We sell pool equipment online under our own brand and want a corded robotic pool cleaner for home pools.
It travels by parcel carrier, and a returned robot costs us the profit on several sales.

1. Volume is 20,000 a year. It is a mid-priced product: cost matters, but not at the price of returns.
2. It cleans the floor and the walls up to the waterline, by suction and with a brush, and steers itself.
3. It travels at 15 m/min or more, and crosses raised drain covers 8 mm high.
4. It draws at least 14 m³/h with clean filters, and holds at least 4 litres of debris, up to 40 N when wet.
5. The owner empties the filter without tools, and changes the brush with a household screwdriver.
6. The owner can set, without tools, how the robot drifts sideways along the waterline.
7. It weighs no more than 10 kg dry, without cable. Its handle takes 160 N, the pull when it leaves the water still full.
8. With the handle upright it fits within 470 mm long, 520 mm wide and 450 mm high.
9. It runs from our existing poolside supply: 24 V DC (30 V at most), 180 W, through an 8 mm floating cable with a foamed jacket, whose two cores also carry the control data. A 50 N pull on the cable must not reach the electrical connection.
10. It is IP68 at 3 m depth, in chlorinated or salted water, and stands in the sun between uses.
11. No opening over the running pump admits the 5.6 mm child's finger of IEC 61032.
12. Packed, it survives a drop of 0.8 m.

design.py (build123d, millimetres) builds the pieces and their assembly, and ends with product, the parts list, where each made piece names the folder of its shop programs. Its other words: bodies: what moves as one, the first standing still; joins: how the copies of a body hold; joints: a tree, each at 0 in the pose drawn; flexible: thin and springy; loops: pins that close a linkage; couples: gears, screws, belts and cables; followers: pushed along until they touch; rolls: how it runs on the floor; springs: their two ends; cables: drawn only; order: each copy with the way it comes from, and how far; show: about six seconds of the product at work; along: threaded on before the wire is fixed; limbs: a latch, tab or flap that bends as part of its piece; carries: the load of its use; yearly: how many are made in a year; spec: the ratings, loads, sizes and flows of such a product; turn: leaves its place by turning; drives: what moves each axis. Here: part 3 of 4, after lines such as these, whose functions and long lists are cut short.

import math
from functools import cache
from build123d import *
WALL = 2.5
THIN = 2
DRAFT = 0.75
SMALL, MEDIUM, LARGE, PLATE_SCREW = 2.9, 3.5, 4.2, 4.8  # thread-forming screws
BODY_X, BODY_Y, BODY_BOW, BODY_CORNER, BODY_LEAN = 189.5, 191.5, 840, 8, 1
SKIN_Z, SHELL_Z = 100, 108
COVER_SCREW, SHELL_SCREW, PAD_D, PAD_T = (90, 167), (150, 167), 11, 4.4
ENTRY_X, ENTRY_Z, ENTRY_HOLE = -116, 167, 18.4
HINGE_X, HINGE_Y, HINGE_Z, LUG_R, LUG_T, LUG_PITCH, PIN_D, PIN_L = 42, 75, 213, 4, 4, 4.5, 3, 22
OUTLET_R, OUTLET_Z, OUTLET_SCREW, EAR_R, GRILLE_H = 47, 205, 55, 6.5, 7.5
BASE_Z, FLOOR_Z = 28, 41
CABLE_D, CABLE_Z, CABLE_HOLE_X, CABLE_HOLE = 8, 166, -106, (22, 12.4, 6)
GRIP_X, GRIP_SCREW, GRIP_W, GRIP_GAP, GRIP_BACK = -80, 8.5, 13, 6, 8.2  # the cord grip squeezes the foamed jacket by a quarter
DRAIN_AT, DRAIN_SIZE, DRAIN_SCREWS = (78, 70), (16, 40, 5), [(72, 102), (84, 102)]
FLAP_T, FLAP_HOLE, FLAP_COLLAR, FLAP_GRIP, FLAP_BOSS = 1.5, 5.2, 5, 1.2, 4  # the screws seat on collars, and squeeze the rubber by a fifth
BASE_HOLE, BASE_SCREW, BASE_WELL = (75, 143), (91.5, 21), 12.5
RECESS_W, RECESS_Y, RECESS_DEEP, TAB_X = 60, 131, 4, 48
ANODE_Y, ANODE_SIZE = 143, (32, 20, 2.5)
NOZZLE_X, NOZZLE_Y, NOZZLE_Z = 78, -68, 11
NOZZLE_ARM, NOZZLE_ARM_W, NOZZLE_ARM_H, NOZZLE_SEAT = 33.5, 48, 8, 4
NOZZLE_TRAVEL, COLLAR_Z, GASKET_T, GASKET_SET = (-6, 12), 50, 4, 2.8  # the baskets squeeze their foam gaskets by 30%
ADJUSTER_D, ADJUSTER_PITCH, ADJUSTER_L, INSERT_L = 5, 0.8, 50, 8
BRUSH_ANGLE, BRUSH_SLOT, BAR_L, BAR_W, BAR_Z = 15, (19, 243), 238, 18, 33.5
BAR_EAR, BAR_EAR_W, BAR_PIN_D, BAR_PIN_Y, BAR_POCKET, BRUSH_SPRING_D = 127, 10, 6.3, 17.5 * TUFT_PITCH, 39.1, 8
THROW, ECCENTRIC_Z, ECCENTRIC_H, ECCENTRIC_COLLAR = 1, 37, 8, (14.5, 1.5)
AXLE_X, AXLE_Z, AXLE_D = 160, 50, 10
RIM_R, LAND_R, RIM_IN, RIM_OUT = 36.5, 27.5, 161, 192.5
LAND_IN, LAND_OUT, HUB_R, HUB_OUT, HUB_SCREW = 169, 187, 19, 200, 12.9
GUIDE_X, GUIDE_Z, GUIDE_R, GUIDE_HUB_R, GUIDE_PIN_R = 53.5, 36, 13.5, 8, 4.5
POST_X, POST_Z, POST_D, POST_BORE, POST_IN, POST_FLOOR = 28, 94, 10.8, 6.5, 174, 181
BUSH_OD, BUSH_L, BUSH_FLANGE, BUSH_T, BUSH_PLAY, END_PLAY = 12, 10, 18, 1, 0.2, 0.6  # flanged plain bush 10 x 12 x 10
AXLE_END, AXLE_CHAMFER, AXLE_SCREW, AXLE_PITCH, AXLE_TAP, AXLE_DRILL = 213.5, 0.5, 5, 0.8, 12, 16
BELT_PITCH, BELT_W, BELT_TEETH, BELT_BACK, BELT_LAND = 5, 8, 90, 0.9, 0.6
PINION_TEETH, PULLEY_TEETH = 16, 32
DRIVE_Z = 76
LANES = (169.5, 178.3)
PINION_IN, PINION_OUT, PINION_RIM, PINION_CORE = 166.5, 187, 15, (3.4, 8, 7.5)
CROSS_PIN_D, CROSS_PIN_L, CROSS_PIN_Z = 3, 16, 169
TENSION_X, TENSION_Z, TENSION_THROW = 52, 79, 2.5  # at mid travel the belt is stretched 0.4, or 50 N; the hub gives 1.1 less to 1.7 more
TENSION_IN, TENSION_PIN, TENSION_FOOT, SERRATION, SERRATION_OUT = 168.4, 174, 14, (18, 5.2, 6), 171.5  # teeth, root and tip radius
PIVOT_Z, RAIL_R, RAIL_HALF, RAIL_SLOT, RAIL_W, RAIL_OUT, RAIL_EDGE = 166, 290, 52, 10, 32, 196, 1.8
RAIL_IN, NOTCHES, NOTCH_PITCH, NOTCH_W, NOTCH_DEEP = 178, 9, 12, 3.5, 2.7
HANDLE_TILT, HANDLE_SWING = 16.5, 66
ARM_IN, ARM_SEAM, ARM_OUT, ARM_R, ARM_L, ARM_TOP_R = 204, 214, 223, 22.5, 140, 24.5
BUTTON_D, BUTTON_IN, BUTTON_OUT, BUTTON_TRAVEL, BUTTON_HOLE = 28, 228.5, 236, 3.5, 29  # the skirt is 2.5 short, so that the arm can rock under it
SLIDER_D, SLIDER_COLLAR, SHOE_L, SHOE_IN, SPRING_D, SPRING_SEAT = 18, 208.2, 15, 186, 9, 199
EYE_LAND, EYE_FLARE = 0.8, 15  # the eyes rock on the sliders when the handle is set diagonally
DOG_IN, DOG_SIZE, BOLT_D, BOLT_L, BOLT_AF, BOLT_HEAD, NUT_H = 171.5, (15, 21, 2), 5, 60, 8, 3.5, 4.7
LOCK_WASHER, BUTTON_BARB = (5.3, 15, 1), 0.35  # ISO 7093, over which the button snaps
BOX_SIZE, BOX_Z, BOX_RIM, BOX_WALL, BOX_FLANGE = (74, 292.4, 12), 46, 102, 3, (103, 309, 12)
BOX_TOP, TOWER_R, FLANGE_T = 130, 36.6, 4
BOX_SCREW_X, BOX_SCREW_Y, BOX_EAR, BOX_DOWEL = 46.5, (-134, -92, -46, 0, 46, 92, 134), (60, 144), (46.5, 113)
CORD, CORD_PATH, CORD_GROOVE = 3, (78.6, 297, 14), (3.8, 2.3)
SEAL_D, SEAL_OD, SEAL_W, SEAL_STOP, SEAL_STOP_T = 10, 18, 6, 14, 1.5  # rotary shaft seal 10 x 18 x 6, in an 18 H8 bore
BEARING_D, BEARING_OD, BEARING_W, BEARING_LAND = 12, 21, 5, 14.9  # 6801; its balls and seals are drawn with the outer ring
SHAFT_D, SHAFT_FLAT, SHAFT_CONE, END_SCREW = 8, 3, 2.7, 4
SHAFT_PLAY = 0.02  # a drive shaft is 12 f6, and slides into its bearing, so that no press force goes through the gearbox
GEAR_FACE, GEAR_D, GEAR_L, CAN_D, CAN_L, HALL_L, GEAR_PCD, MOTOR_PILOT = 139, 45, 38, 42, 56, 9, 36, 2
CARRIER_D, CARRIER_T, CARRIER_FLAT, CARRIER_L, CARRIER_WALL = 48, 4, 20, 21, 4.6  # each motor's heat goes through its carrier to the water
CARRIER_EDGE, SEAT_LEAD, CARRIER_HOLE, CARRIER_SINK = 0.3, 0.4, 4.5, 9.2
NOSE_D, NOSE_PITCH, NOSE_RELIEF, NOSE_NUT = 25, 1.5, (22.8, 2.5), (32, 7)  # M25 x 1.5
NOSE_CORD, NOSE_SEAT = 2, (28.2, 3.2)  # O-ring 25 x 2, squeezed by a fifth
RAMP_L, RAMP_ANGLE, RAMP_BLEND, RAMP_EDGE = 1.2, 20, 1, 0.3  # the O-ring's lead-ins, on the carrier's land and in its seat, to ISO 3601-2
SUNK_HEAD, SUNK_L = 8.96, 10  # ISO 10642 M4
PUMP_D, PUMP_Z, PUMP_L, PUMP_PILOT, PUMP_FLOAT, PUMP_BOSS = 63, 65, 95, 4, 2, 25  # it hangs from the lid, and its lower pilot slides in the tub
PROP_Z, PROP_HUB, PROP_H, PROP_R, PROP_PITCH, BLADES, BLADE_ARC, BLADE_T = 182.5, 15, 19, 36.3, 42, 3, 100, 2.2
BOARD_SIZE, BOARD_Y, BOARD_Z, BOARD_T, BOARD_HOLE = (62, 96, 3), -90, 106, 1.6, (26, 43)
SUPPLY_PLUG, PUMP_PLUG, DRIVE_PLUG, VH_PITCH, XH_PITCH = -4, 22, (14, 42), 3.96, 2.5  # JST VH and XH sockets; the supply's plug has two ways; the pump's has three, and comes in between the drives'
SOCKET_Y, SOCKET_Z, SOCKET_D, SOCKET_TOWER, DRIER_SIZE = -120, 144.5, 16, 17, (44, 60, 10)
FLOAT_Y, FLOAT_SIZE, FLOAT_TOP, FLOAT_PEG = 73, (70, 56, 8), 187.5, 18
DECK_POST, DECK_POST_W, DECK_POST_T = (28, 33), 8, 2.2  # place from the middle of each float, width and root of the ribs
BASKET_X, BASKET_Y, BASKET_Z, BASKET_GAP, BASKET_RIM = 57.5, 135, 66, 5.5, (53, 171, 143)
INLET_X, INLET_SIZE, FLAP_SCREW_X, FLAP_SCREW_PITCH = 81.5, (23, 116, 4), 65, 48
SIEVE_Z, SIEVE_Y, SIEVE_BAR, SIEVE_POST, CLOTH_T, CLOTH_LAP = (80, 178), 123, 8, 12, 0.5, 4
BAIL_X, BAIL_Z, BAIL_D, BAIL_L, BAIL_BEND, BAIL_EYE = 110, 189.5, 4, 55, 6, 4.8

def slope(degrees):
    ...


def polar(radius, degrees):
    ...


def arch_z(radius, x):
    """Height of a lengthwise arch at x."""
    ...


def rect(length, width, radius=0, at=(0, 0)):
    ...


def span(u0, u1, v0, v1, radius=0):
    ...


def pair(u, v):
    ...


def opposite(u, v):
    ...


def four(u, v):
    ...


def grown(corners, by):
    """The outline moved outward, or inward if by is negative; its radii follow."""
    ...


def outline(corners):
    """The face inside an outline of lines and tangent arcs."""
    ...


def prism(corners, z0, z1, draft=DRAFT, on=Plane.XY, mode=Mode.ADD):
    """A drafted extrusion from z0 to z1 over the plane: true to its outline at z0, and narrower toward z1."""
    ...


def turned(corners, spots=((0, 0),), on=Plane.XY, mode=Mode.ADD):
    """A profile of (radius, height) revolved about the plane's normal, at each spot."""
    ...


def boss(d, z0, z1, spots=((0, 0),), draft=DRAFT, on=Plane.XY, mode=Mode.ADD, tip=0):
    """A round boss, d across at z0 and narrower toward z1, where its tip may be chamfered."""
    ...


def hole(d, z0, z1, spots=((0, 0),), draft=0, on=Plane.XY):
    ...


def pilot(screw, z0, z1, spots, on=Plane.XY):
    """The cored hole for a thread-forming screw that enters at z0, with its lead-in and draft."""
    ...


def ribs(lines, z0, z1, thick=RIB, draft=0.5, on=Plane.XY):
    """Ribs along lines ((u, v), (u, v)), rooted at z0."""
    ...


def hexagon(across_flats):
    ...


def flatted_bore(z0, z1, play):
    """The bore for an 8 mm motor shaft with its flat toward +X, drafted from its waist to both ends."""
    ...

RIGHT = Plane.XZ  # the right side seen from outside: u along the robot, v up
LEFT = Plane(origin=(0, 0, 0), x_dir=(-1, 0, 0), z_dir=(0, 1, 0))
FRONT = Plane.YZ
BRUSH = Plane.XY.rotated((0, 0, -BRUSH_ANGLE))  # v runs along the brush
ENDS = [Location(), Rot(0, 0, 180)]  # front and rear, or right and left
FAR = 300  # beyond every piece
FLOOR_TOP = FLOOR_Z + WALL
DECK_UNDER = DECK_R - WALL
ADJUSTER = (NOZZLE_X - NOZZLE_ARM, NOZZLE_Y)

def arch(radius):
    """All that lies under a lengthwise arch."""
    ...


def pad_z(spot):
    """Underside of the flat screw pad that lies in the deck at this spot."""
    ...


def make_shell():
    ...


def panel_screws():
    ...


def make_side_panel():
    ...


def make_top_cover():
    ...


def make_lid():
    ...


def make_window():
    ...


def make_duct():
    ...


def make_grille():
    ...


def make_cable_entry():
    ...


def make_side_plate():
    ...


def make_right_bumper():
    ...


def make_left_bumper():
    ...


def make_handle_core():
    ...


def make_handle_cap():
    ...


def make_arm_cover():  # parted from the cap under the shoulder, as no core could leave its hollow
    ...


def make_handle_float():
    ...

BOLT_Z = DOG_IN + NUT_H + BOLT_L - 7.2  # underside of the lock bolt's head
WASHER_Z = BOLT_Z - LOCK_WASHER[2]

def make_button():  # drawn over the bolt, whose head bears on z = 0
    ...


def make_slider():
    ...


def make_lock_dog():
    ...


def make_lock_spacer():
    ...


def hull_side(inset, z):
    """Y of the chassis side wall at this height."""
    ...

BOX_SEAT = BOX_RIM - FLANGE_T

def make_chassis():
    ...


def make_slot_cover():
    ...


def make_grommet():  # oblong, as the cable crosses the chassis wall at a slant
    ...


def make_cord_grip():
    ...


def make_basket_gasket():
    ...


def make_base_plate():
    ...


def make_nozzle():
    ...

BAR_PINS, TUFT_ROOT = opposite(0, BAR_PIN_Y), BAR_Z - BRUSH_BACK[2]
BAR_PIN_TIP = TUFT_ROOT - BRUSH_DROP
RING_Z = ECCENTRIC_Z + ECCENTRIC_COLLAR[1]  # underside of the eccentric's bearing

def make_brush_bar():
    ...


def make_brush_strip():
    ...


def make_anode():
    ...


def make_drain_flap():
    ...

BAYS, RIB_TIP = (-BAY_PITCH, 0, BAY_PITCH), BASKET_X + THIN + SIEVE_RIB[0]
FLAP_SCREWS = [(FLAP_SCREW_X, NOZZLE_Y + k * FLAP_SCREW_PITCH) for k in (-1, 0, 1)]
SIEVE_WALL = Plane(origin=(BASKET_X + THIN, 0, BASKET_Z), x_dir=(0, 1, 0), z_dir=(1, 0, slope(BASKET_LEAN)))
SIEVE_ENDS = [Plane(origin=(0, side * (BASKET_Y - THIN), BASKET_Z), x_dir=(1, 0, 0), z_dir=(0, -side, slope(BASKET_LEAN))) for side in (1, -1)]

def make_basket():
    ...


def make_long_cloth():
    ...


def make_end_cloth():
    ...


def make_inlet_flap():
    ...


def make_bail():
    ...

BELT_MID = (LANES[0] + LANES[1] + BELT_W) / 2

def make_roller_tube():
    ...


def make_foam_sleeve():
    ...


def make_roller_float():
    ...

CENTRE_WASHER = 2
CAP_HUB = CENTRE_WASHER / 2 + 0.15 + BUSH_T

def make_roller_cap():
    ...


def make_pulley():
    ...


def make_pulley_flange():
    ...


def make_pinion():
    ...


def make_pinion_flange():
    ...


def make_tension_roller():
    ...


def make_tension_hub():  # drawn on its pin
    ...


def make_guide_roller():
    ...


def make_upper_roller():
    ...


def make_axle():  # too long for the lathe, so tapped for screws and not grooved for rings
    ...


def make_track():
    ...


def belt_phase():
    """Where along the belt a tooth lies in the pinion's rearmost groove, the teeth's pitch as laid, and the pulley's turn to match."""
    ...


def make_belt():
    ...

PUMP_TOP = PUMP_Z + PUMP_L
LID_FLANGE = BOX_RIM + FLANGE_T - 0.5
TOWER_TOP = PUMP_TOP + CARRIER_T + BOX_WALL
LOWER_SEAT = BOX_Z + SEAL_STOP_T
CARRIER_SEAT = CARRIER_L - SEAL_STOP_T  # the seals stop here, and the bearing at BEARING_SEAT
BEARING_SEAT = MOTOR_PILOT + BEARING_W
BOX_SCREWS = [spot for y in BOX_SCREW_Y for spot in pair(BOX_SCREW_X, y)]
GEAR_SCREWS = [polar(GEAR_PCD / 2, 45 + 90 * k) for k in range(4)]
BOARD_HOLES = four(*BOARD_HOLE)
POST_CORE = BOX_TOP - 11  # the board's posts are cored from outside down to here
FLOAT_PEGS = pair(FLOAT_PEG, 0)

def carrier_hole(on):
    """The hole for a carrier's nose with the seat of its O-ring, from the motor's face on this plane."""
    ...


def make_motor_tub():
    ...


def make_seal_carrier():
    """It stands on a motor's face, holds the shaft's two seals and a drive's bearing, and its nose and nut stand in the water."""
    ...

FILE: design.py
@cache
def box_lid_body(inset):
    with BuildPart() as body:
        prism(grown(rect(*BOX_SIZE), 0.6 - inset), BOX_RIM - inset, BOX_TOP - inset)
        fillet(body.faces().sort_by(Axis.Z)[-1].edges(), 5 - inset)
        for r, top, y in ((TOWER_R, TOWER_TOP, 0), (SOCKET_TOWER, SOCKET_Z, SOCKET_Y)):  # over the pump motor, and under the socket
            turned([(0, BOX_TOP - 8), (r - inset, BOX_TOP - 8), (r - inset - 0.4, top - inset, 4.5 - inset), (0, top - inset)], [(0, y)])
    return body.part


def make_box_lid():
    under = BOX_TOP - BOX_WALL
    with BuildPart() as lid:
        add(box_lid_body(0))
        prism(rect(*BOX_FLANGE), BOX_RIM, LID_FLANGE)
        add(box_lid_body(BOX_WALL), mode=Mode.SUBTRACT)
        hole(MEDIUM + 0.4, BOX_RIM, LID_FLANGE, BOX_SCREWS)
        boss(2.9, BOX_RIM, BOX_RIM - 3, opposite(*BOX_DOWEL))
        boss(NOSE_NUT[0] + 8, TOWER_TOP, PUMP_TOP + CARRIER_T + CARRIER_WALL)  # pad of the carrier's nut
        carrier_hole(Plane.XY.offset(PUMP_TOP))
        ribs([pair(CARRIER_D / 3, -CARRIER_FLAT - 0.1 - THIN / 2)], PUMP_TOP + CARRIER_T, PUMP_TOP + 0.5, THIN)  # bears on the carrier's flat
        hole(SOCKET_D + 0.2, SOCKET_Z - BOX_WALL, SOCKET_Z, [(0, SOCKET_Y)])
        posts = [(x, BOARD_Y + y) for x, y in BOARD_HOLES]
        boss(2 * SMALL + 1, under, BOARD_Z + BOARD_T, posts)
        pilot(SMALL, BOARD_Z + BOARD_T, BOARD_Z + BOARD_T + 9, posts)
        hole(SMALL + 0.5, BOX_TOP, POST_CORE, posts, DRAFT)
        with Locations((0, -BOARD_Y)):  # pocket of the desiccant bag
            prism(rect(DRIER_SIZE[0] + 3, DRIER_SIZE[1] + 3, 4), under, under - 8)
            prism(rect(DRIER_SIZE[0] - 0.6, DRIER_SIZE[1] - 0.6, 2.5), under, under - 8, -DRAFT, mode=Mode.SUBTRACT)
        pegs = [(x, side * FLOAT_Y) for x, _ in FLOAT_PEGS for side in (1, -1)]
        boss(8, BOX_TOP, BOX_TOP + 16, pegs)
        hole(4.4, BOX_TOP + 16, BOX_TOP, pegs, DRAFT)
        with BuildPart():  # cross-ribbed posts hold the shell's deck up to the baskets' rims against the pump's suction
            with Locations(*opposite(0, FLOAT_Y)), Locations(*four(*DECK_POST)):
                ribs([opposite(DECK_POST_W / 2, 0), opposite(0, DECK_POST_W / 2)], BOX_TOP, arch_z(DECK_UNDER, 0), DECK_POST_T, 0.55)
            add(arch(DECK_UNDER), mode=Mode.INTERSECT)
    return lid.part


def make_float():
    with BuildPart() as block:
        prism(rect(*FLOAT_SIZE), BOX_TOP, FLOAT_TOP, 1.5)
        fillet(block.faces().sort_by(Axis.Z)[-1].edges(), 4)
        hole(7.6, BOX_TOP, BOX_TOP + 18, FLOAT_PEGS, 1)
    return block.part


BLADE_Z = PROP_Z + 3.5


def blade_section(angle, r0, r1, below, above):
    """An upright cut through the propeller's screw surface."""
    z = BLADE_Z + PROP_PITCH * angle / 360
    return Plane.XZ.rotated((0, 0, angle)) * outline(span(r0, r1, z - below, z + above))


def make_propeller():
    widths = (0.62, 0.86, 0.97, 1, 1, 1, 1, 0.98, 0.88)  # tip radius from the leading to the trailing edge
    with BuildPart() as propeller:
        for end in (PROP_Z, PROP_Z + PROP_H):
            boss(PROP_HUB, PROP_Z + PROP_H / 2, end, draft=0.55)
        with BuildPart(mode=Mode.PRIVATE) as blade:
            loft([blade_section(BLADE_ARC * k / (len(widths) - 1), PROP_HUB / 2 - 1, PROP_R * w, BLADE_T / 2, BLADE_T / 2) for k, w in enumerate(widths)])
        with PolarLocations(0, BLADES):
            add(blade.part)
        flatted_bore(PROP_Z, PROP_Z + PROP_H, 0.02)
    return propeller.part


def make_eccentric():
    r, collar, top = BEARING_D / 2 + 0.02, ECCENTRIC_COLLAR[0] / 2, ECCENTRIC_Z + ECCENTRIC_H
    with BuildPart() as eccentric:
        turned([(0, ECCENTRIC_Z), (collar, ECCENTRIC_Z, 0.3), (collar, RING_Z), (r, RING_Z), (r, RING_Z + BEARING_W), (r - 0.3, top), (0, top)], [(-THROW, 0)])
        flatted_bore(ECCENTRIC_Z, top, -0.04)
    return eccentric.part


def make_control_board():
    with BuildPart() as board:
        prism(rect(*BOARD_SIZE), 0, BOARD_T, 0)
        hole(3.2, 0, BOARD_T, BOARD_HOLES)
    return board.part


# ---------------------------------------------------------------- bought parts


def shaft_end(shoulder, tip):
    """Corners from the seal land to the tip of a motor shaft: its flat, knurl or cross hole is on an 8 mm end, and a cone leads the lips onto the land."""
    r, way = SHAFT_D / 2, math.copysign(1, tip - shoulder)
    return [(SEAL_D / 2, shoulder - way * SHAFT_CONE), (r, shoulder), (r, tip - way * 0.6), (r - 0.6, tip), (0, tip)]


def make_gearbox():
    pilot_r = BEARING_OD / 2 - 0.03
    with BuildPart() as box:
        turned([(0, GEAR_FACE - GEAR_L), (GEAR_D / 2, GEAR_FACE - GEAR_L, 0.5), (GEAR_D / 2, GEAR_FACE, 0.5), (pilot_r, GEAR_FACE), (pilot_r, GEAR_FACE + MOTOR_PILOT), (pilot_r - 2, GEAR_FACE + MOTOR_PILOT), (pilot_r - 2, GEAR_FACE + 1), (0, GEAR_FACE + 1)])
        hole(END_SCREW, GEAR_FACE - 8, GEAR_FACE, GEAR_SCREWS)
        hole(BEARING_D + 0.1, GEAR_FACE - 16, GEAR_FACE + MOTOR_PILOT)
    return box.part


CAN_END = GEAR_FACE - GEAR_L - CAN_L


def make_drive_motor():
    with BuildPart() as motor:
        turned([(0, CAN_END), (CAN_D / 2, CAN_END, 1.2), (CAN_D / 2, GEAR_FACE - GEAR_L), (0, GEAR_FACE - GEAR_L)])
        boss(CAN_D - 6, CAN_END, CAN_END - HALL_L, draft=0)  # Hall sensor under its cap
        prism(span(-6, 6, 0, CAN_D / 2), CAN_END - 2, CAN_END - HALL_L + 1, 0)  # keyed socket
    return motor.part


def make_drive_shaft():
    r, root, step = (BEARING_D - SHAFT_PLAY) / 2, GEAR_FACE - 15.9, GEAR_FACE + BEARING_SEAT
    with BuildPart() as shaft:
        turned([(0, root), (r, root), (r, step - 0.3), (r - 0.3, step), (SEAL_D / 2, step), *shaft_end(PINION_IN - 0.3, PINION_OUT)])
        hole(END_SCREW, PINION_OUT - 12, PINION_OUT)
        hole(CROSS_PIN_D, -SHAFT_D, SHAFT_D, [(0, CROSS_PIN_Z)], on=RIGHT)
    return shaft.part


PUMP_TAB_Z = PUMP_Z + 53


def make_pump_motor():
    r, pilot_r = PUMP_D / 2, BEARING_OD / 2 - 0.03
    with BuildPart() as motor:
        turned([(0, PUMP_Z - PUMP_PILOT), (pilot_r, PUMP_Z - PUMP_PILOT, 0.4), (pilot_r, PUMP_Z), (r, PUMP_Z, 1.5), (r, PUMP_TOP, 1.5), (pilot_r, PUMP_TOP), (pilot_r, PUMP_TOP + MOTOR_PILOT), (0, PUMP_TOP + MOTOR_PILOT)])
        prism(rect(9, 5, 2, (0, PUMP_TAB_Z)), 0, r + 1, 0, RIGHT)  # grommet of its flying leads
        hole(END_SCREW, PUMP_TOP - 8, PUMP_TOP, GEAR_SCREWS)
        hole(SEAL_D + 0.1, 0, FAR)
        hole(PUMP_D - 22, PUMP_Z + 18, PUMP_TOP - 18)
    return motor.part


PUMP_END = PROP_Z + PROP_H


def make_pump_rotor():
    with BuildPart() as rotor:
        turned([*shaft_end(ECCENTRIC_Z + ECCENTRIC_H + 0.2, ECCENTRIC_Z + 0.3)[::-1], *shaft_end(PROP_Z - 0.2, PUMP_END)])
        for low, high in ((ECCENTRIC_Z, ECCENTRIC_Z + ECCENTRIC_H), (PROP_Z, PUMP_END)):
            prism(span(SHAFT_FLAT, SHAFT_D, -SHAFT_D, SHAFT_D), low, high, 0, mode=Mode.SUBTRACT)
        hole(END_SCREW, PUMP_END - 12, PUMP_END)
        boss(PUMP_D - 23, PUMP_Z + 18.1, PUMP_TOP - 18.1, draft=0)  # armature
    return rotor.part


def make_shaft_seal():
    r, h, w = SEAL_D / 2, (SEAL_OD - SEAL_D) / 2, SEAL_W
    ring = [(0.93, 0), (1, 0.1), (1, 0.9), (0.93, 1), (0.76, 1), (0.72, 0.95), (0.72, 0.28)]
    lip = [(0.3, 0.28), (0.25, 0.42), (0.3, 0.56), (0.3, 0.76), (0.36, 0.8), (0.36, 0.88), (0.3, 0.95), (0.23, 0.95), (0, 0.72), (0.205, 0.28), (0.22, 0)]
    with BuildPart() as seal:
        turned([*((r + a * h, b * w) for a, b in ring), *((r + a * h, b * w) for a, b in lip)])
    return seal.part


def make_ring(bore, outside, width):
    with BuildPart() as ring:
        turned(span(bore / 2, outside / 2, 0, width))
    return ring.part


def make_insert():
    with BuildPart() as insert:
        turned(span(ADJUSTER_D / 2, ADJUSTER_D / 2 + 0.5, -INSERT_L, 0))
    return insert.part


def make_o_ring(bore, cord):
    with BuildPart() as ring:
        Torus((bore + cord) / 2, cord / 2)
    return ring.part


def make_box_cord():
    with BuildPart() as cord:
        with BuildSketch(mode=Mode.PRIVATE) as groove:
            RectangleRounded(*CORD_PATH)
        with BuildSketch(Plane.XZ):
            with Locations((CORD_PATH[0] / 2, 0)):
                Circle(CORD / 2)
        sweep(path=groove.wire())
    return cord.part


def make_bush():
    r = (AXLE_D + BUSH_PLAY) / 2
    with BuildPart() as bush:
        turned([(r, BUSH_T - BUSH_L), (BUSH_OD / 2 - 0.45, BUSH_T - BUSH_L), (BUSH_OD / 2, BUSH_T - BUSH_L + 0.8), (BUSH_OD / 2, 0), (BUSH_FLANGE / 2, 0), (BUSH_FLANGE / 2, BUSH_T, 0.2), (r, BUSH_T, 0.3)])
    return bush.part


PAN_HEADS = {SMALL: (5.5, 2.4), MEDIUM: (6.6, 2.9), LARGE: (8, 3.5), PLATE_SCREW: (9.1, 4), END_SCREW: (8, 3.1), ADJUSTER_D: (9.5, 3.7)}


def make_screw(d, length):
    """A cross-recessed pan head screw: metric in whole sizes, else thread-forming with its point."""
    (head, high), r = PAN_HEADS[d], d / 2
    tip = [(r - 0.12 * d, -length), (r, 0.12 * d - length)] if d == int(d) else [(0.1 * d, -length), (r, 0.8 * d - length)]
    with BuildPart() as screw:
        turned([(0, -length), *tip, (r, 0), (head / 2, 0), (head / 2, high, 0.55 * high), (0, high)])
        for size in ((d, 0.25 * d), (0.25 * d, d)):
            prism(rect(*size), high, 0.35 * high, 5, mode=Mode.SUBTRACT)
    return screw.part


def make_sunk_screw():
    r, head = END_SCREW / 2, SUNK_HEAD / 2
    with BuildPart() as screw:
        turned([(0, -SUNK_L), (r - 0.4, -SUNK_L), (r, 0.4 - SUNK_L), (r, r - head), (head, 0), (0, 0)])
        prism(hexagon(2.5), 0, -1.8, 0, mode=Mode.SUBTRACT)
    return screw.part


FLANGED_L, FLANGED_HEAD = 6.5, (7.5, 0.6)


def make_flanged_screw():
    with BuildPart() as screw:
        add(make_screw(SMALL, FLANGED_L))
        boss(FLANGED_HEAD[0], 0, FLANGED_HEAD[1], draft=0)
    return screw.part


def make_lock_bolt():
    with BuildPart() as bolt:
        prism(hexagon(BOLT_AF), 0, BOLT_HEAD, 0)
        turned([(0, 0), (BOLT_D / 2, 0), (BOLT_D / 2, 0.6 - BOLT_L), (BOLT_D / 2 - 0.6, -BOLT_L), (0, -BOLT_L)])
    return bolt.part


def make_lock_nut():
    with BuildPart() as nut:
        prism(hexagon(BOLT_AF), 0, NUT_H, 0)
        boss(BOLT_AF - 0.5, NUT_H, NUT_H + 1.5, draft=20)
        hole(BOLT_D, 0, NUT_H + 1.5)
    return nut.part


def make_pin(d, length):
    with BuildPart() as pin:
        Cylinder(d / 2, length, align=(Align.CENTER, Align.CENTER, Align.MIN))
        chamfer(pin.edges().filter_by(GeomType.CIRCLE), 0.3)
    return pin.part


# M12 circular connector, IEC 61076-2-111: a front-mounted socket in a 16.2 hole, and an angled plug that is wired after the cable is threaded in
SOCKET_FLANGE, SOCKET_TAIL, SOCKET_CUPS, SOCKET_NUT = (20, 4), 15, 4, (19, 3)
PLUG_THREAD, PLUG_RING, PLUG_BODY, PLUG_TURN, PLUG_ARM = (12, 8.5), (20, 14), 19, 26, 29


def make_box_socket():
    d, face = SOCKET_FLANGE
    with BuildPart() as socket:
        turned([(0, -SOCKET_TAIL), (SOCKET_D / 2, -SOCKET_TAIL, 0.5), (SOCKET_D / 2, 0), (d / 2, 0), (d / 2, face, 0.4), (0, face)])
        hole(PLUG_THREAD[0], face - PLUG_THREAD[1] - 0.5, face)
        boss(2.4, -SOCKET_TAIL, -SOCKET_TAIL - SOCKET_CUPS, opposite(0, VH_PITCH / 2), 0)  # solder cups
    return socket.part


def make_cable_plug():
    (d, reach), (ring, top), arm = PLUG_THREAD, PLUG_RING, FRONT.shift_origin((0, 0, PLUG_TURN))
    with BuildPart() as plug:
        turned([(0, 0), (d / 2, 0, 0.4), (d / 2, reach), (ring / 2, reach), (ring / 2, top), (PLUG_BODY / 2, top), (PLUG_BODY / 2, PLUG_TURN + PLUG_BODY / 2, 6), (0, PLUG_TURN + PLUG_BODY / 2)])
        boss(PLUG_BODY - 1.6, 0, PLUG_ARM, draft=0, on=arm)  # cable gland
        hole(1.4, reach, top, [polar(ring / 2 + 0.25, 30 * k) for k in range(12)])  # flutes of the screw ring
        hole(CABLE_D + 0.1, PLUG_ARM - 12, PLUG_ARM, on=arm)
    return plug.part


def make_panel_nut(d, across_flats, high):
    with BuildPart() as nut:
        prism(hexagon(across_flats), 0, high, 0)
        hole(d, 0, high)
    return nut.part


def make_drier():
    with BuildPart() as bag:
        Box(*DRIER_SIZE, align=(Align.CENTER, Align.CENTER, Align.MAX))
        fillet(bag.edges(), 3)
    return bag.part


# Coil springs are drawn as tubes of their fitted length: wire, outside, working coils, free length, fitted length
NOZZLE_SPRING = (0.7, 9, 8, 37, FLOOR_Z - NOZZLE_Z - NOZZLE_SEAT - WALL)
BUTTON_SPRING = (0.8, SPRING_D, 10, 40, WASHER_Z - SPRING_SEAT)
BRUSH_SPRING = (0.5, BRUSH_SPRING_D, 5, 18, BAR_POCKET - BAR_Z)  # 0.9 N each with the tufts on the floor


def make_spring(wire, outside, coils, free, fitted):
    return make_ring(outside - 2 * wire, outside, fitted)


def make_nozzle_spring():
    return make_spring(*NOZZLE_SPRING)


def make_button_spring():
    return make_spring(*BUTTON_SPRING)


def make_brush_spring():
    return make_spring(*BRUSH_SPRING)


# ---------------------------------------------------------------- where the pieces stand

FLIP = Rot(180, 0, 0)
SIDES = [RIGHT.location, LEFT.location]
DRIVES = [side * Pos(0, DRIVE_Z) for side in SIDES]
PULLEY_TURN = belt_phase()[2]
ROLLERS = [side * Pos(way * AXLE_X, AXLE_Z) * Rot(0, 0, turn) for side in SIDES for way, turn in ((1, PULLEY_TURN), (-1, 180 - PULLEY_TURN))]
GUIDES = [side * Pos(*spot) for side in SIDES for spot in pair(GUIDE_X, GUIDE_Z)]
POSTS = [side * Pos(*spot) for side in SIDES for spot in pair(POST_X, POST_Z)]
TENSIONERS = [side * Pos(way * TENSION_X, TENSION_Z) * Rot(0, 0, turn) for side in SIDES for way, turn in ((1, 0), (-1, 180))]
MOTOR_FACES = [*(drive * Pos(0, 0, GEAR_FACE) for drive in DRIVES), Pos(0, 0, PUMP_TOP)]
BEARINGS = [*(face * Pos(0, 0, MOTOR_PILOT) for face in MOTOR_FACES[:2]), BRUSH.location * Pos(-THROW, 0, RING_Z)]
PIVOTS = [side * Pos(0, PIVOT_Z) for side in SIDES]
HANDLE = Location((0, 0, PIVOT_Z), (0, -HANDLE_TILT, 0))
ADJUSTERS = [end * Pos(*ADJUSTER) for end in ENDS]
BAIL_DROOP = 13.4
ENTRY_R = BODY_BOW - (ENTRY_Z - SKIN_Z) * slope(BODY_LEAN)
ENTRY_TURN = math.degrees(math.asin(ENTRY_X / ENTRY_R))
ENTRY = RIGHT.location * Pos(0, ENTRY_Z, BODY_Y - BODY_BOW) * Rot(0, ENTRY_TURN, 0) * Pos(0, 0, ENTRY_R) * Rot(-BODY_LEAN, 0, 0)
INNER_WALL = Location((0, -hull_side(WALL, CABLE_Z), CABLE_Z), (DRAFT - 90, 0, 0))  # of the chassis, on the right, at the height of the cable
GRIP = INNER_WALL * Pos(GRIP_X, 0)
PLUG = Location((0, SOCKET_Y, SOCKET_Z + SOCKET_FLANGE[1] - PLUG_THREAD[1]), (0, 0, 225))
PROP_WASHER = (4.3, 12, 1)  # ISO 7093

if __name__ == "__main__":
    side_panel, side_plate, right_bumper, left_bumper = make_side_panel(), make_side_plate(), make_right_bumper(), make_left_bumper()
    lid, window, hinge_pin, slot_cover, block = make_lid(), make_window(), make_pin(PIN_D, PIN_L), make_slot_cover(), make_float()
    lock_washer, slider, dog, button, button_spring = make_ring(*LOCK_WASHER), make_slider(), make_lock_dog(), make_button(), make_button_spring()
    lock_bolt, lock_nut, nozzle, nozzle_spring, drain_flap = make_lock_bolt(), make_lock_nut(), make_nozzle(), make_nozzle_spring(), make_drain_flap()
    spacer, basket, long_cloth, end_cloth, inlet_flap, bail = make_lock_spacer(), make_basket(), make_long_cloth(), make_end_cloth(), make_inlet_flap(), make_bail()
    tube, cap, sleeve, pulley, pulley_flange = make_roller_tube(), make_roller_cap(), make_foam_sleeve(), make_pulley(), make_pulley_flange()
    axle, bush, axle_screw, track, belt = make_axle(), make_bush(), make_screw(AXLE_SCREW, 12), make_track(), make_belt()
    pinion, pinion_flange, guide_roller, upper_roller = make_pinion(), make_pinion_flange(), make_guide_roller(), make_upper_roller()
    gearbox, drive_motor, drive_shaft, seal = make_gearbox(), make_drive_motor(), make_drive_shaft(), make_shaft_seal()
    inner_ring, outer_ring = make_ring(BEARING_D, BEARING_LAND, BEARING_W), make_ring(BEARING_LAND + 0.04, BEARING_OD, BEARING_W)
    carrier, carrier_screw, carrier_ring, carrier_nut = make_seal_carrier(), make_sunk_screw(), make_o_ring(NOSE_D, NOSE_CORD), make_panel_nut(NOSE_D, *NOSE_NUT)
    tension_hub, tension_roller, brush_spring, arm_cover = make_tension_hub(), make_tension_roller(), make_brush_spring(), make_arm_cover()
    cross_pin, roller_float, handle_float, gasket = make_pin(CROSS_PIN_D, CROSS_PIN_L), make_roller_float(), make_handle_float(), make_basket_gasket()
    centre_washer, insert = make_ring(10.5, 20, CENTRE_WASHER), make_insert()
    flap_screw, small_9, small_13 = make_flanged_screw(), make_screw(SMALL, 9.5), make_screw(SMALL, 13)
    medium_9, medium_13, medium_16 = make_screw(MEDIUM, 9.5), make_screw(MEDIUM, 13), make_screw(MEDIUM, 16)
    large_13, large_16, plate_screw = make_screw(LARGE, 13), make_screw(LARGE, 16), make_screw(PLATE_SCREW, 16)
    end_screw, adjuster = make_screw(END_SCREW, 10), make_screw(ADJUSTER_D, ADJUSTER_L)
    assembly = Compound(children=[
        Location() * make_chassis(),  # Chassis-1
        *[drive * Pos(0, 0, hull_side(WALL, DRIVE_Z)) * Rot(DRAFT, 0, 0) * slot_cover for drive in DRIVES],  # Slot cover
        Location() * make_shell(),  # Shell-1
        *[Pos(*spot, pad_z(spot) + PAD_T) * medium_13 for spot in four(*SHELL_SCREW)],  # Shell screw
        *[end * side_panel for end in ENDS],  # Side panel
        *[side * Pos(x, z, hull_side(WALL, z - 4)) * FLIP * large_16 for side in SIDES for x, z in panel_screws()],  # Panel screw
        Location() * make_top_cover(),  # Top cover-1
        *[Pos(*spot, pad_z(spot) + PAD_T + WALL) * medium_16 for spot in four(*COVER_SCREW)],  # Cover screw
        Location() * make_duct(),  # Duct-1
        Location() * make_grille(),  # Outlet grille-1
        *[end * Pos(0, OUTLET_SCREW, OUTLET_Z + 2 * WALL) * medium_16 for end in ENDS],  # Grille screw
        *[end * lid for end in ENDS],  # Lid
        *[end * window for end in ENDS],  # Window
        *[side * Pos(*spot, HINGE_Y - PIN_L / 2) * hinge_pin for side in SIDES for spot in pair(HINGE_X, HINGE_Z)],  # Hinge pin
        ENTRY * make_cable_entry(),  # Cable entry-1
        INNER_WALL * Pos(CABLE_HOLE_X, 0) * make_grommet(),  # Grommet-1
        GRIP * make_cord_grip(),  # Cord grip-1
        *[GRIP * Pos(*spot, -WALL) * FLIP * medium_13 for spot in opposite(0, GRIP_SCREW)],  # Grip screw
        *[side * side_plate for side in SIDES],  # Side plate
        *[post * Pos(0, 0, POST_FLOOR + WALL) * small_13 for post in POSTS],  # Post screw
        *[side * right_bumper for side in SIDES],  # Right-hand bumper
        *[side * left_bumper for side in SIDES],  # Left-hand bumper
        HANDLE * make_handle_core(),  # Handle core-1
        HANDLE * make_handle_cap(),  # Handle cap-1
        *[HANDLE * end * arm_cover for end in ENDS],  # Arm cover
        *[HANDLE * end * handle_float for end in ENDS],  # Handle float
        *[pivot * slider for pivot in PIVOTS],  # Slider
        *[pivot * dog for pivot in PIVOTS],  # Lock dog
        *[pivot * Pos(0, 0, BOLT_Z) * button for pivot in PIVOTS],  # Button
        *[pivot * Pos(0, 0, BOLT_Z) * lock_bolt for pivot in PIVOTS],  # Lock bolt
        *[pivot * Pos(0, 0, WASHER_Z) * lock_washer for pivot in PIVOTS],  # Lock washer
        *[pivot * spacer for pivot in PIVOTS],  # Lock spacer
        *[pivot * Pos(0, 0, DOG_IN + NUT_H) * FLIP * lock_nut for pivot in PIVOTS],  # Lock nut
        *[pivot * Pos(0, 0, SPRING_SEAT) * button_spring for pivot in PIVOTS],  # Button spring
        Location() * make_base_plate(),  # Base plate-1
        *[Pos(*spot, BASE_Z + RECESS_DEEP) * FLIP * plate_screw for spot in opposite(*BASE_SCREW)],  # Base screw
        *[Pos(*spot, FLOOR_TOP) * large_13 for spot in four(*BASE_HOLE)],  # Floor screw
        Pos(0, -ANODE_Y, BASE_Z + RECESS_DEEP) * make_anode(),  # Anode-1
        Pos(0, -ANODE_Y, BASE_Z + RECESS_DEEP - ANODE_SIZE[2]) * FLIP * medium_9,  # Anode screw-1
        *[end * Pos(0, 0, FLOOR_Z - FLAP_T) * drain_flap for end in ENDS],  # Drain flap
        *[end * Pos(*spot, FLOOR_Z - FLAP_GRIP) * FLIP * flap_screw for end in ENDS for spot in DRAIN_SCREWS],  # Drain screw
        *[end * Pos(NOZZLE_X, NOZZLE_Y, NOZZLE_Z) * nozzle for end in ENDS],  # Nozzle
        *[place * Pos(0, 0, NOZZLE_Z + NOZZLE_SEAT) * FLIP * adjuster for place in ADJUSTERS],  # Nozzle screw
        *[place * Pos(0, 0, FLOOR_TOP + 1 + INSERT_L - NOZZLE_TRAVEL[0]) * lock_nut for place in ADJUSTERS],  # Stop nut

        *[place * Pos(0, 0, NOZZLE_Z + NOZZLE_SEAT + WALL) * nozzle_spring for place in ADJUSTERS],  # Nozzle spring
        *[place * Pos(0, 0, FLOOR_TOP + 1 + INSERT_L) * insert for place in ADJUSTERS],  # Insert
        BRUSH.location * make_brush_bar(),  # Brush bar-1
        BRUSH.location * make_brush_strip(),  # Brush strip-1
        *[BRUSH.location * Pos(*spot, BAR_Z) * brush_spring for spot in BAR_PINS],  # Brush spring
        *[BRUSH.location * Pos(*spot, BAR_PIN_TIP) * FLIP * flap_screw for spot in BAR_PINS],  # Brush screw
        *[end * Pos(NOZZLE_X, NOZZLE_Y, COLLAR_Z) * gasket for end in ENDS],  # Basket gasket
        *[end * basket for end in ENDS],  # Basket
        *[end * SIEVE_WALL.location * Pos(y, 0) * long_cloth for end in ENDS for y in BAYS],  # Long filter cloth
        *[end * place * end_cloth for end in ENDS for place in (SIEVE_ENDS[0].location, SIEVE_ENDS[1].location * Pos(0, 0, CLOTH_T) * FLIP)],  # End filter cloth
        *[end * Pos(0, 0, BASKET_Z + THIN) * inlet_flap for end in ENDS],  # Inlet flap
        *[end * Pos(*spot, BASKET_Z + THIN + FLAP_GRIP) * flap_screw for end in ENDS for spot in FLAP_SCREWS],  # Flap screw
        *[end * Location((BAIL_X, 0, BAIL_Z), (0, BAIL_DROOP, 0)) * bail for end in ENDS],  # Bail
        *[RIGHT.location * Pos(*spot) * axle for spot in pair(AXLE_X, AXLE_Z)],  # Axle
        *[RIGHT.location * Pos(*spot, -CENTRE_WASHER / 2) * centre_washer for spot in pair(AXLE_X, AXLE_Z)],  # Centre washer
        *[side * Pos(*spot, AXLE_END + WALL) * axle_screw for side in SIDES for spot in pair(AXLE_X, AXLE_Z)],  # Axle screw
        *[roller * tube for roller in ROLLERS],  # Roller tube
        *[roller * roller_float for roller in ROLLERS],  # Roller float
        *[roller * cap for roller in ROLLERS],  # Roller cap
        *[roller * sleeve for roller in ROLLERS],  # Foam sleeve
        *[roller * pulley for roller in ROLLERS],  # Pulley
        *[roller * pulley_flange for roller in ROLLERS],  # Pulley flange
        *[roller * Pos(*spot, RIM_OUT + WALL) * small_9 for roller in ROLLERS for spot in opposite(HUB_SCREW, 0)],  # Flange screw
        *[roller * Pos(0, 0, CAP_HUB) * FLIP * bush for roller in ROLLERS],  # Inner bush
        *[roller * Pos(0, 0, HUB_OUT) * bush for roller in ROLLERS],  # Outer bush
        *[side * track for side in SIDES],  # Track
        *[side * Pos(0, 0, lane + BELT_W / 2) * Rot(0, turn, 0) * belt for side in SIDES for lane, turn in zip(LANES[::-1], (0, 180))],  # Belt
        *[place * tension_hub for place in TENSIONERS],  # Tension hub
        *[place * Pos(TENSION_THROW, 0, BELT_MID) * turn * tension_roller for place, turn in zip(TENSIONERS, 2 * [FLIP, Location()])],  # Tension roller
        *[place * Pos(0, 0, TENSION_PIN + WALL) * large_16 for place in TENSIONERS],  # Tension screw
        *[guide * guide_roller for guide in GUIDES],  # Guide roller
        *[post * upper_roller for post in POSTS],  # Upper roller
        *[drive * Pos(0, CROSS_PIN_L / 2, CROSS_PIN_Z) * Rot(90, 0, 0) * cross_pin for drive in DRIVES],  # Cross pin
        *[drive * pinion for drive in DRIVES],  # Pinion
        *[drive * pinion_flange for drive in DRIVES],  # Pinion flange
        *[drive * Pos(0, 0, PINION_OUT + THIN) * end_screw for drive in DRIVES],  # Pinion screw
        Location() * make_motor_tub(),  # Motor tub-1
        Location() * make_box_lid(),  # Box lid-1
        Pos(0, 0, BOX_RIM - CORD_GROOVE[1] / 2) * make_box_cord(),  # Box seal-1
        *[Pos(*spot, LID_FLANGE) * medium_13 for spot in BOX_SCREWS],  # Box screw
        *[Pos(*spot, BOX_RIM) * large_16 for spot in four(*BOX_EAR)],  # Ear screw
        *[drive * gearbox for drive in DRIVES],  # Gearbox
        *[drive * drive_motor for drive in DRIVES],  # Drive motor
        *[drive * drive_shaft for drive in DRIVES],  # Drive shaft
        Location() * make_pump_motor(),  # Pump motor-1
        BRUSH.location * make_pump_rotor(),  # Pump rotor-1
        *[face * carrier for face in MOTOR_FACES],  # Seal carrier
        *[face * Pos(*spot, CARRIER_T - (CARRIER_SINK - SUNK_HEAD) / 2) * carrier_screw for face in MOTOR_FACES for spot in GEAR_SCREWS],  # Carrier screw
        *[face * Pos(0, 0, CARRIER_T + CARRIER_WALL - (NOSE_SEAT[1] + RAMP_L / 2) / 2) * carrier_ring for face in MOTOR_FACES],  # Carrier O-ring
        *[face * Pos(0, 0, CARRIER_T + CARRIER_WALL) * carrier_nut for face in MOTOR_FACES],  # Carrier nut
        *[face * Pos(0, 0, CARRIER_SEAT - k * SEAL_W) * seal for face in MOTOR_FACES for k in (1, 2)],  # Carrier seal
        *[Pos(0, 0, LOWER_SEAT + k * SEAL_W) * FLIP * seal for k in (1, 2)],  # Lower pump seal
        *[place * inner_ring for place in BEARINGS[:2]],  # Bearing inner ring
        *[place * outer_ring for place in BEARINGS[:2]],  # Bearing outer ring
        BEARINGS[2] * inner_ring,  # Wet bearing inner ring-1
        BEARINGS[2] * outer_ring,  # Wet bearing outer ring-1
        BRUSH.location * make_eccentric(),  # Eccentric-1
        BRUSH.location * make_propeller(),  # Propeller-1
        Pos(0, 0, PUMP_END) * make_ring(*PROP_WASHER),  # Propeller washer-1
        Pos(0, 0, PUMP_END + PROP_WASHER[2]) * end_screw,  # Propeller screw-1
        Pos(0, BOARD_Y, BOARD_Z) * make_control_board(),  # Control board-1
        *[Pos(x, BOARD_Y + y, BOARD_Z) * FLIP * small_9 for x, y in BOARD_HOLES],  # Board screw
        Pos(0, SOCKET_Y, SOCKET_Z) * make_box_socket(),  # Box socket-1
        PLUG * make_cable_plug(),  # Cable plug-1
        Pos(0, SOCKET_Y, SOCKET_Z - BOX_WALL) * FLIP * make_panel_nut(SOCKET_D, *SOCKET_NUT),  # Socket nut-1
        Pos(0, -BOARD_Y, BOX_TOP - BOX_WALL) * make_drier(),  # Desiccant bag-1
        *[end * Pos(0, FLOAT_Y) * block for end in ENDS],  # Float
    ])


# ---------------------------------------------------------------- the product


def copies(name, *numbers):
    return [f"{name}-{n}" for n in numbers]


def every(name, count):
    return copies(name, *range(1, count + 1))


def point(place, *local):
    return [round(v, 3) for v in (place * Pos(*local)).position]


def made(folder, material, finish):
    return {"folder": folder, "material": material, "finish": finish}


def stainless(name):
    return {"bought": name, "material": "stainless steel 316", "finish": "stainless steel"}


def connector(name, grams, *threads):
    return {"bought": name, "material": "stainless steel 316", "finish": BLACK, "grams": grams, "threads": [{"male": male, "d": d, "pitch": pitch, "from": [0, 0, z0], "to": [0, 0, z1]} for male, d, pitch, z0, z1 in threads]}


def tapped(spots, z0, z1):
    return [{"male": False, "d": END_SCREW, "pitch": 0.7, "from": [*spot, z0], "to": [*spot, z1]} for spot in spots]


def put(names, way=None, travel=40):
    return {"put": names, "from": way, "travel": travel} if way else {"put": names}


def hinge(name, on, at, axis, **more):
    return {"name": name, "type": "hinge", "on": on, "moves": name, "at": at, "axis": axis, **more}


def slide(name, on, at, axis, ends, **more):
    return {"name": name, "type": "slide", "on": on, "moves": name, "at": at, "axis": axis, "range": list(ends), **more}


WHITE, BLUE, DARK, SLATE, GREY, BEIGE, BLACK = (f"#{colour} plastic" for colour in ("e4eaf2", "2a3690", "3d404a", "4a4d55", "8b8f98", "a9ad9b", "17181b"))
UP, DOWN, ACROSS = [0, 0, 1], [0, 0, -1], [0, 1, 0]
OUTWARD, INWARD = ([0, -1, 0], [0, 1, 0]), ([0, 1, 0], [0, -1, 0])  # on the right side and on the left
SIDE_NAMES, END_NAMES = ("right", "left"), ("front", "rear")
ROLLER_NAMES = ("right drive", "right rear roller", "left drive", "left front roller")  # each drive is named for one roller of its side
GEAR_MOTOR = "planetary gear motor 45 mm, 24 V 35 W, 27:1, 110 rpm, 2 N m, with Hall sensor; stainless shaft 12 mm f6, stepped to a ground, hard-chromed 10 mm seal land and a cross-drilled 8 mm end"
PUMP_MOTOR = "DC motor 63 x 95, 24 V 70 W, 2800 rpm, 0.24 N m, clockwise seen on the propeller end with the red lead on plus, with 120 C thermal cut-out and flying leads; ground, hard-chromed 10 mm stainless shaft, stepped to 8 mm ends with flats, the lower one knurled"
SEAL = {"bought": "rotary shaft seal 10 x 18 x 6, type A, FKM, stainless spring", "material": "rubber FKM", "finish": "black rubber", "grams": 3}
BUSH = {"bought": "flanged plain bush 10 x 12 x 10, flange 18, acetal for use under water, bore 10.2", "material": "acetal (POM)", "finish": BLACK, "grams": 0.7}
BELT_RATIO = PULLEY_TEETH / PINION_TEETH
GEAR_RPM, GEAR_RATED, GEAR_PEAK, BELT_EFFICIENCY = 110, 2, 2.5, 0.95  # the peak is set by the current limit, which spares the belts' teeth
PUMP_RPM, PUMP_RATED, PUMP_PEAK = 2800, 0.24, 0.45
RAIL_SWING = math.degrees((RAIL_HALF + RAIL_SLOT / 2 - SHOE_L / 2) / RAIL_R)
SWING = (HANDLE_TILT - HANDLE_SWING, HANDLE_TILT + HANDLE_SWING)
EYE_Z = ARM_IN + EYE_LAND / 2
DIAGONAL = math.degrees(math.atan(RAIL_R * math.sin(math.radians(RAIL_SWING)) / EYE_Z))
HANDLE_LEAN = 1  # one slider at the crown of its arch and the other at an end
NOTCH_TURN = math.degrees(NOTCH_PITCH / RAIL_R)
UNLOCKED, LOCKED = ({f"{side} button": travel for side in SIDE_NAMES} for travel in (BUTTON_TRAVEL, 0))
MOTOR_WAY = (23, 8.3, 24)  # a gear motor leaves its hole, rises over the pump's boss, and draws its shaft in
BASKET_LIFT, BAIL_SWING = 155, 174
INLET_ROOT, INLET_OPEN, DRAIN_ROOT, DRAIN_OPEN = FLAP_SCREW_X + 5, 50, DRAIN_SCREWS[0][1] - 5, 8


def roller_parts(n):
    return [f"{name}-{n}" for name in ("Roller tube", "Roller float", "Roller cap", "Foam sleeve", "Inner bush", "Pulley", "Pulley flange", "Outer bush")] + copies("Flange screw", 2 * n - 1, 2 * n)


def basket_parts(n):
    return [f"Basket-{n}", *copies("Long filter cloth", 3 * n - 2, 3 * n - 1, 3 * n), *copies("End filter cloth", 2 * n - 1, 2 * n), f"Inlet flap-{n}", *copies("Flap screw", 3 * n - 2, 3 * n - 1, 3 * n)]


def carrier_steps(n, motor, out, *more):
    """The seals, and a drive's bearing, are pressed into their carrier on the bench; the carrier then slides over the shaft from the back of their lips."""
    inward = [-part for part in out]
    seals = [put([f"Seal carrier-{n}"]), put([f"Carrier seal-{2 * n - 1}"], inward), put([f"Carrier seal-{2 * n}"], inward)]
    steps = [put(motor), {"group": f"carrier {n}", "steps": [*seals, *more]}, put([f"@carrier {n}"], out, 55), put(copies("Carrier screw", *range(4 * n - 3, 4 * n + 1)), out)]
    return {"group": f"motor {n}", "steps": steps}


def gear_motor_steps(n):
    way, out, (clear, rise, rest) = INWARD[n - 1][1], OUTWARD[n - 1], MOTOR_WAY
    return [
        carrier_steps(n, [f"Gearbox-{n}", f"Drive motor-{n}", f"Drive shaft-{n}"], out, put([f"Bearing inner ring-{n}", f"Bearing outer ring-{n}"], INWARD[n - 1])),
        {"put": [f"@motor {n}"], "path": [[0, way * clear, 0], [0, 0, rise], [0, way * rest, 0], [0, 0, 80]]},
        put([f"Carrier O-ring-{n}"], out, 45),
        put([f"Carrier nut-{n}"], out, 45),
        put([f"Cross pin-{n}"], DOWN, 20),
    ]


def roller_group(n):
    out, inward = OUTWARD[(n - 1) // 2], INWARD[(n - 1) // 2]
    steps = [put([f"Roller tube-{n}"]), put([f"Foam sleeve-{n}"], out, 150), put([f"Roller float-{n}"], inward, 135), put([f"Roller cap-{n}"], inward), put([f"Inner bush-{n}"], inward), put([f"Pulley-{n}"], out)]
    return {"group": f"roller {n}", "steps": steps}


def axle_steps(n, right, left):
    steps = [put([f"Axle-{n}"]), put([f"Centre washer-{n}"], OUTWARD[0], 230), put([f"@roller {right}"], OUTWARD[0], 230), put([f"@roller {left}"], OUTWARD[1], 230)]
    return [roller_group(right), roller_group(left), {"group": f"axle {n}", "steps": steps}, put([f"@axle {n}"], DOWN, 110)]


def running_gear_steps(n):
    out, inward, two = OUTWARD[n - 1], INWARD[n - 1], (2 * n - 1, 2 * n)
    return [
        put([f"Belt-{2 * n}"], out, 60),
        *(step for k in two for step in ({"group": f"tensioner {k}", "steps": [put([f"Tension hub-{k}"]), put([f"Tension roller-{k}"], inward)]}, put([f"@tensioner {k}"], out))),
        put([f"Belt-{2 * n - 1}"], out, 60),
        put(copies("Tension screw", *two), out),  # with the belts taken up; the side plate's lead-ins then draw the axles off their saddles
        put([f"Pinion flange-{n}"], out),
        put([f"Pinion screw-{n}"], out),
        put(copies("Upper roller", *two), out),
        put([f"Track-{n}"], out, 65),
        *(step for k in two for step in ({"group": f"flange {k}", "steps": [put([f"Pulley flange-{k}"]), put([f"Outer bush-{k}"], out)]}, put([f"@flange {k}"], out))),
        put(copies("Flange screw", *range(4 * n - 3, 4 * n + 1)), out),
        {"group": f"side {n}", "steps": [put([f"Side plate-{n}"]), put(copies("Guide roller", *two), inward)]},
        put([f"@side {n}"], out, 70),
        put(copies("Post screw", *two), out, 70),
        put(copies("Axle screw", *two), out),
        put([f"Right-hand bumper-{n}", f"Left-hand bumper-{n}"], out),
    ]


def panel_steps(n):
    out, inward = OUTWARD[n - 1], INWARD[n - 1]
    return [
        {"group": f"dog {n}", "steps": [put([f"Lock dog-{n}"]), put([f"Lock nut-{n}"], inward)]},
        {"group": f"panel {n}", "steps": [put([f"Side panel-{n}"]), put([f"@dog {n}"], inward)]},
        put([f"@panel {n}"], out),
        put(copies("Panel screw", *range(6 * n - 5, 6 * n + 1)), inward, 25),
    ]


def basket_steps(n):
    way = 3 - 2 * n
    steps = [
        put([f"Basket-{n}"]),
        {"put": copies("Long filter cloth", 3 * n - 2, 3 * n - 1, 3 * n), "path": [[way * 5, 0, 0], [0, 0, 140]]},
        {"put": [f"End filter cloth-{2 * n - 1}"], "path": [[0, -way * 5, 0], [0, 0, 140]]},
        {"put": [f"End filter cloth-{2 * n}"], "path": [[0, way * 5, 0], [0, 0, 140]]},
        put([f"Inlet flap-{n}"], UP, 140),
        put(copies("Flap screw", 3 * n - 2, 3 * n - 1, 3 * n), UP, 140),
        put([f"Bail-{n}"], UP),
    ]
    return [{"group": f"basket {n}", "steps": steps}, put([f"@basket {n}"], UP, 180), {"group": f"lid {n}", "steps": [put([f"Lid-{n}"]), put([f"Window-{n}"], DOWN)]}, put([f"@lid {n}"], UP, 70)]


def lock_steps(n):
    out, inward = OUTWARD[n - 1], INWARD[n - 1]
    bolt = {"group": f"bolt {n}", "steps": [put([f"Lock bolt-{n}"]), put([f"Lock washer-{n}"], inward, 65), put([f"Lock spacer-{n}"], inward, 65)]}
    return [put([f"Slider-{n}"], out), put([f"Button spring-{n}"], out), bolt, put([f"@bolt {n}"], out, 70), put([f"Button-{n}"], out)]


def lead(d, finish, *through):
    return {"d": d, "finish": finish, "through": [["frame", list(at), list(way)] for at, way in through]}


LEAD_D, WIRE_D, CORE_COLOURS = 2.2, 1.5, ((1, "red plastic"), (-1, "black plastic"))
BOARD_TOP = BOARD_Z + BOARD_T
VH_AXIS, VH_CRIMP, XH_TOP = BOARD_TOP + 3.5, 4, BOARD_TOP + 5
MOTOR_PLUG_Y, MOTOR_PLUG_Z = CAN_END - HALL_L / 2 - 0.5, DRIVE_Z + CAN_D / 2
HAIRPIN = (16, 90, 102)  # across, along and height


def round_pump(degrees, lift):
    """A point in the gap between the pump motor and the tub's rear wall, and the way on from there."""
    return (*polar(PUMP_D / 2 + WIRE_D, degrees), BOX_SEAT + lift), (*polar(1, degrees - 90), 0)


def drive_lead(way, pin, finish):
    """A lead that arches up from its plug on the board and down past the board's edge; the left motor's goes on round the pump motor.
    It ends in a hairpin over its motor, by which the lid can be raised and the plug reached."""
    shift, y = pin * XH_PITCH, BOARD_Y + DRIVE_PLUG[1]
    x, out, back = way * (DRIVE_PLUG[0] + shift), way * (HAIRPIN[0] + shift), -way * shift
    arch_over = [((x, y, XH_TOP), UP), (((x + out) / 2, y + 6, XH_TOP + 9), (way * 0.15, 1, 0)), ((out, y + 12, XH_TOP - 2), DOWN)]
    detour = [round_pump(degrees, 2 * pin) for degrees in (205, 180, 155)] if way < 0 else []
    reach, z, away, home = HAIRPIN[1], HAIRPIN[2], (0, -way, 0), (0, way, 0)
    hairpin = [((out, -way * 52, z), away), ((out, -way * reach, z), away), (((out + back) / 2, -way * reach - (out - back) / 2, z), (-way, 0, 0)), ((back, -way * reach, z), home), ((back, -way * (MOTOR_PLUG_Y + 6), z), home)]
    return lead(WIRE_D, finish, *arch_over, *detour, *hairpin, ((back, -way * MOTOR_PLUG_Y, MOTOR_PLUG_Z), DOWN))


def service_loop(x, y, radius, heights):
    """A turn of spare lead that lies in plan: a point every quarter, anticlockwise."""
    return [(Vector(x, y, z) + Vector(*polar(radius, 90 * k)), (*polar(1, 90 * k + 90), 0)) for k, z in enumerate(heights, 1)]


def supply_lead(way, finish):
    x = way * VH_PITCH / 2
    return lead(LEAD_D, finish, ((0, SOCKET_Y + x, SOCKET_Z - SOCKET_TAIL - SOCKET_CUPS), DOWN), *service_loop(-9, SOCKET_Y - 9, 9 + x, (117, 115, 113.5, 112.5)), ((x, BOARD_Y + SUPPLY_PLUG - VH_CRIMP, VH_AXIS), ACROSS))


def pump_lead(way, finish):
    x, y = way * VH_PITCH / 2, BOARD_Y + PUMP_PLUG + VH_CRIMP
    return lead(LEAD_D, finish, ((way * VH_PITCH, y, VH_AXIS), ACROSS), *service_loop(-10, y - 1, 10 + x, (116, 120, 123, 123)), ((x, -PUMP_D / 2 - 1, PUMP_TAB_Z), ACROSS))


product = {
    "name": "Robotic pool cleaner",
    "yearly": 20000,
    "pieces": {
        "Chassis": made("chassis", "ABS", DARK),
        "Slot cover": made("slot_cover", "ABS", DARK),
        "Shell": made("shell", "ASA", WHITE),
        "Side panel": made("side_panel", "ASA", WHITE),
        "Top cover": made("top_cover", "ASA", WHITE),
        "Duct": made("duct", "ASA", DARK),
        "Outlet grille": made("grille", "ASA", BLUE),
        "Lid": made("lid", "ASA", WHITE),
        "Window": made("window", "PC", "clear"),
        "Cable entry": made("cable_entry", "rubber EPDM", "black rubber"),
        "Grommet": made("grommet", "rubber EPDM", "black rubber"),
        "Cord grip": made("cord_grip", "PP-GF30", BLACK),
        "Side plate": made("side_plate", "ASA", WHITE),
        "Right-hand bumper": made("right_bumper", "TPU", DARK),
        "Left-hand bumper": made("left_bumper", "TPU", DARK),
        "Handle core": made("handle_core", "ASA", BLUE),
        "Handle cap": made("handle_cap", "ASA", WHITE),
        "Arm cover": made("arm_cover", "ASA", WHITE),
        "Handle float": made("handle_float", "foam", "white foam"),  # all floats are closed-cell polyethylene
        "Slider": made("slider", "acetal (POM)", BLACK),
        "Lock dog": made("lock_dog", "acetal (POM)", BLACK),
        "Button": made("button", "acetal (POM)", BLUE),
        "Lock spacer": made("lock_spacer", "stainless steel 316", "stainless steel"),
        "Button spring": made("button_spring", "stainless steel 304", "stainless steel"),
        "Base plate": made("base_plate", "ABS", BEIGE),
        "Drain flap": made("drain_flap", "rubber EPDM", "black rubber"),
        "Nozzle": made("nozzle", "ABS", BEIGE),
        "Nozzle spring": made("nozzle_spring", "stainless steel 304", "stainless steel"),
        "Brush bar": made("brush_bar", "acetal (POM)", BLACK),
        "Brush spring": made("brush_spring", "stainless steel 304", "stainless steel"),
        "Basket gasket": made("basket_gasket", "foam", "black foam"),  # closed-cell EPDM with an adhesive back
        "Basket": made("basket", "PP", GREY),
        "Long filter cloth": made("long_cloth", "fabric", "white fabric"),  # both cloths are looped polyester that lets water through, drawn as plain sheet
        "End filter cloth": made("end_cloth", "fabric", "white fabric"),
        "Inlet flap": made("inlet_flap", "rubber EPDM", "#6b6468 rubber"),
        "Bail": {**made("bail", "stainless steel 316", "stainless steel"), "flexible": True},  # hard-drawn wire
        "Axle": made("axle", "stainless steel 316", "stainless steel"),
        "Roller tube": made("roller_tube", "PP", DARK),
        "Roller float": made("roller_float", "foam", "white foam"),
        "Roller cap": made("roller_cap", "PP", DARK),
        "Foam sleeve": made("foam_sleeve", "foam", "#666a73 foam"),  # PVA sponge, which soaks through
        "Pulley": made("pulley", "acetal (POM)", GREY),
        "Pulley flange": made("pulley_flange", "acetal (POM)", GREY),
        "Track": made("track", "TPU", GREY),
        "Guide roller": made("guide_roller", "acetal (POM)", WHITE),
        "Upper roller": made("upper_roller", "acetal (POM)", WHITE),
        "Pinion": made("pinion", "acetal (POM)", BLACK),
        "Pinion flange": made("pinion_flange", "acetal (POM)", BLACK),
        "Tension hub": made("tension_hub", "ABS", DARK),
        "Tension roller": made("tension_roller", "acetal (POM)", BLACK),
        "Seal carrier": {**made("seal_carrier", "aluminium 6061-T6", "dark grey anodised aluminium"), "threads": [{"male": True, "d": NOSE_D, "pitch": NOSE_PITCH, "from": [0, 0, CARRIER_L], "to": [0, 0, CARRIER_T + CARRIER_WALL + NOSE_RELIEF[1]]}]},
        "Motor tub": made("motor_tub", "PP-GF30", SLATE),
        "Box lid": made("box_lid", "PP-GF30", SLATE),
        "Eccentric": made("eccentric", "PA6-GF30", BLACK),
        "Propeller": made("propeller", "PA6-GF30", BLACK),
        "Float": made("float", "foam", "white foam"),
        "Control board": made("control_board", "FR4", "green"),
        "Gearbox": {"bought": GEAR_MOTOR, "material": "steel", "finish": "steel", "grams": 290, "threads": tapped(GEAR_SCREWS, GEAR_FACE, GEAR_FACE - 8)},
        "Drive motor": {"bought": GEAR_MOTOR, "material": "steel", "finish": "zinc steel", "grams": 310},
        "Drive shaft": {"bought": GEAR_MOTOR, "material": "stainless steel 316", "finish": "stainless steel", "grams": 38, "threads": tapped([(0, 0)], PINION_OUT, PINION_OUT - 12)},
        "Pump motor": {"bought": PUMP_MOTOR, "material": "steel", "finish": "zinc steel", "grams": 680, "threads": tapped(GEAR_SCREWS, PUMP_TOP, PUMP_TOP - 8)},
        "Pump rotor": {"bought": PUMP_MOTOR, "material": "stainless steel 316", "finish": "stainless steel", "grams": 420, "threads": tapped([(0, 0)], PUMP_END, PUMP_END - 12)},
        "Belt": {"bought": "timing belt AT5 x 450, 8 wide, polyurethane with aramid cord", "material": "TPU", "finish": BLACK, "grams": 10, "flexible": True},
        "Brush strip": {"bought": "lath brush 233 x 14 x 7, three rows of nylon tufts 17.5 long", "material": "PP", "finish": BLACK, "grams": 27},
        "Anode": {"bought": "zinc plate anode 32 x 20 x 2.5", "material": "zinc", "finish": "zinc", "grams": 11},  # it touches no metal but its screw
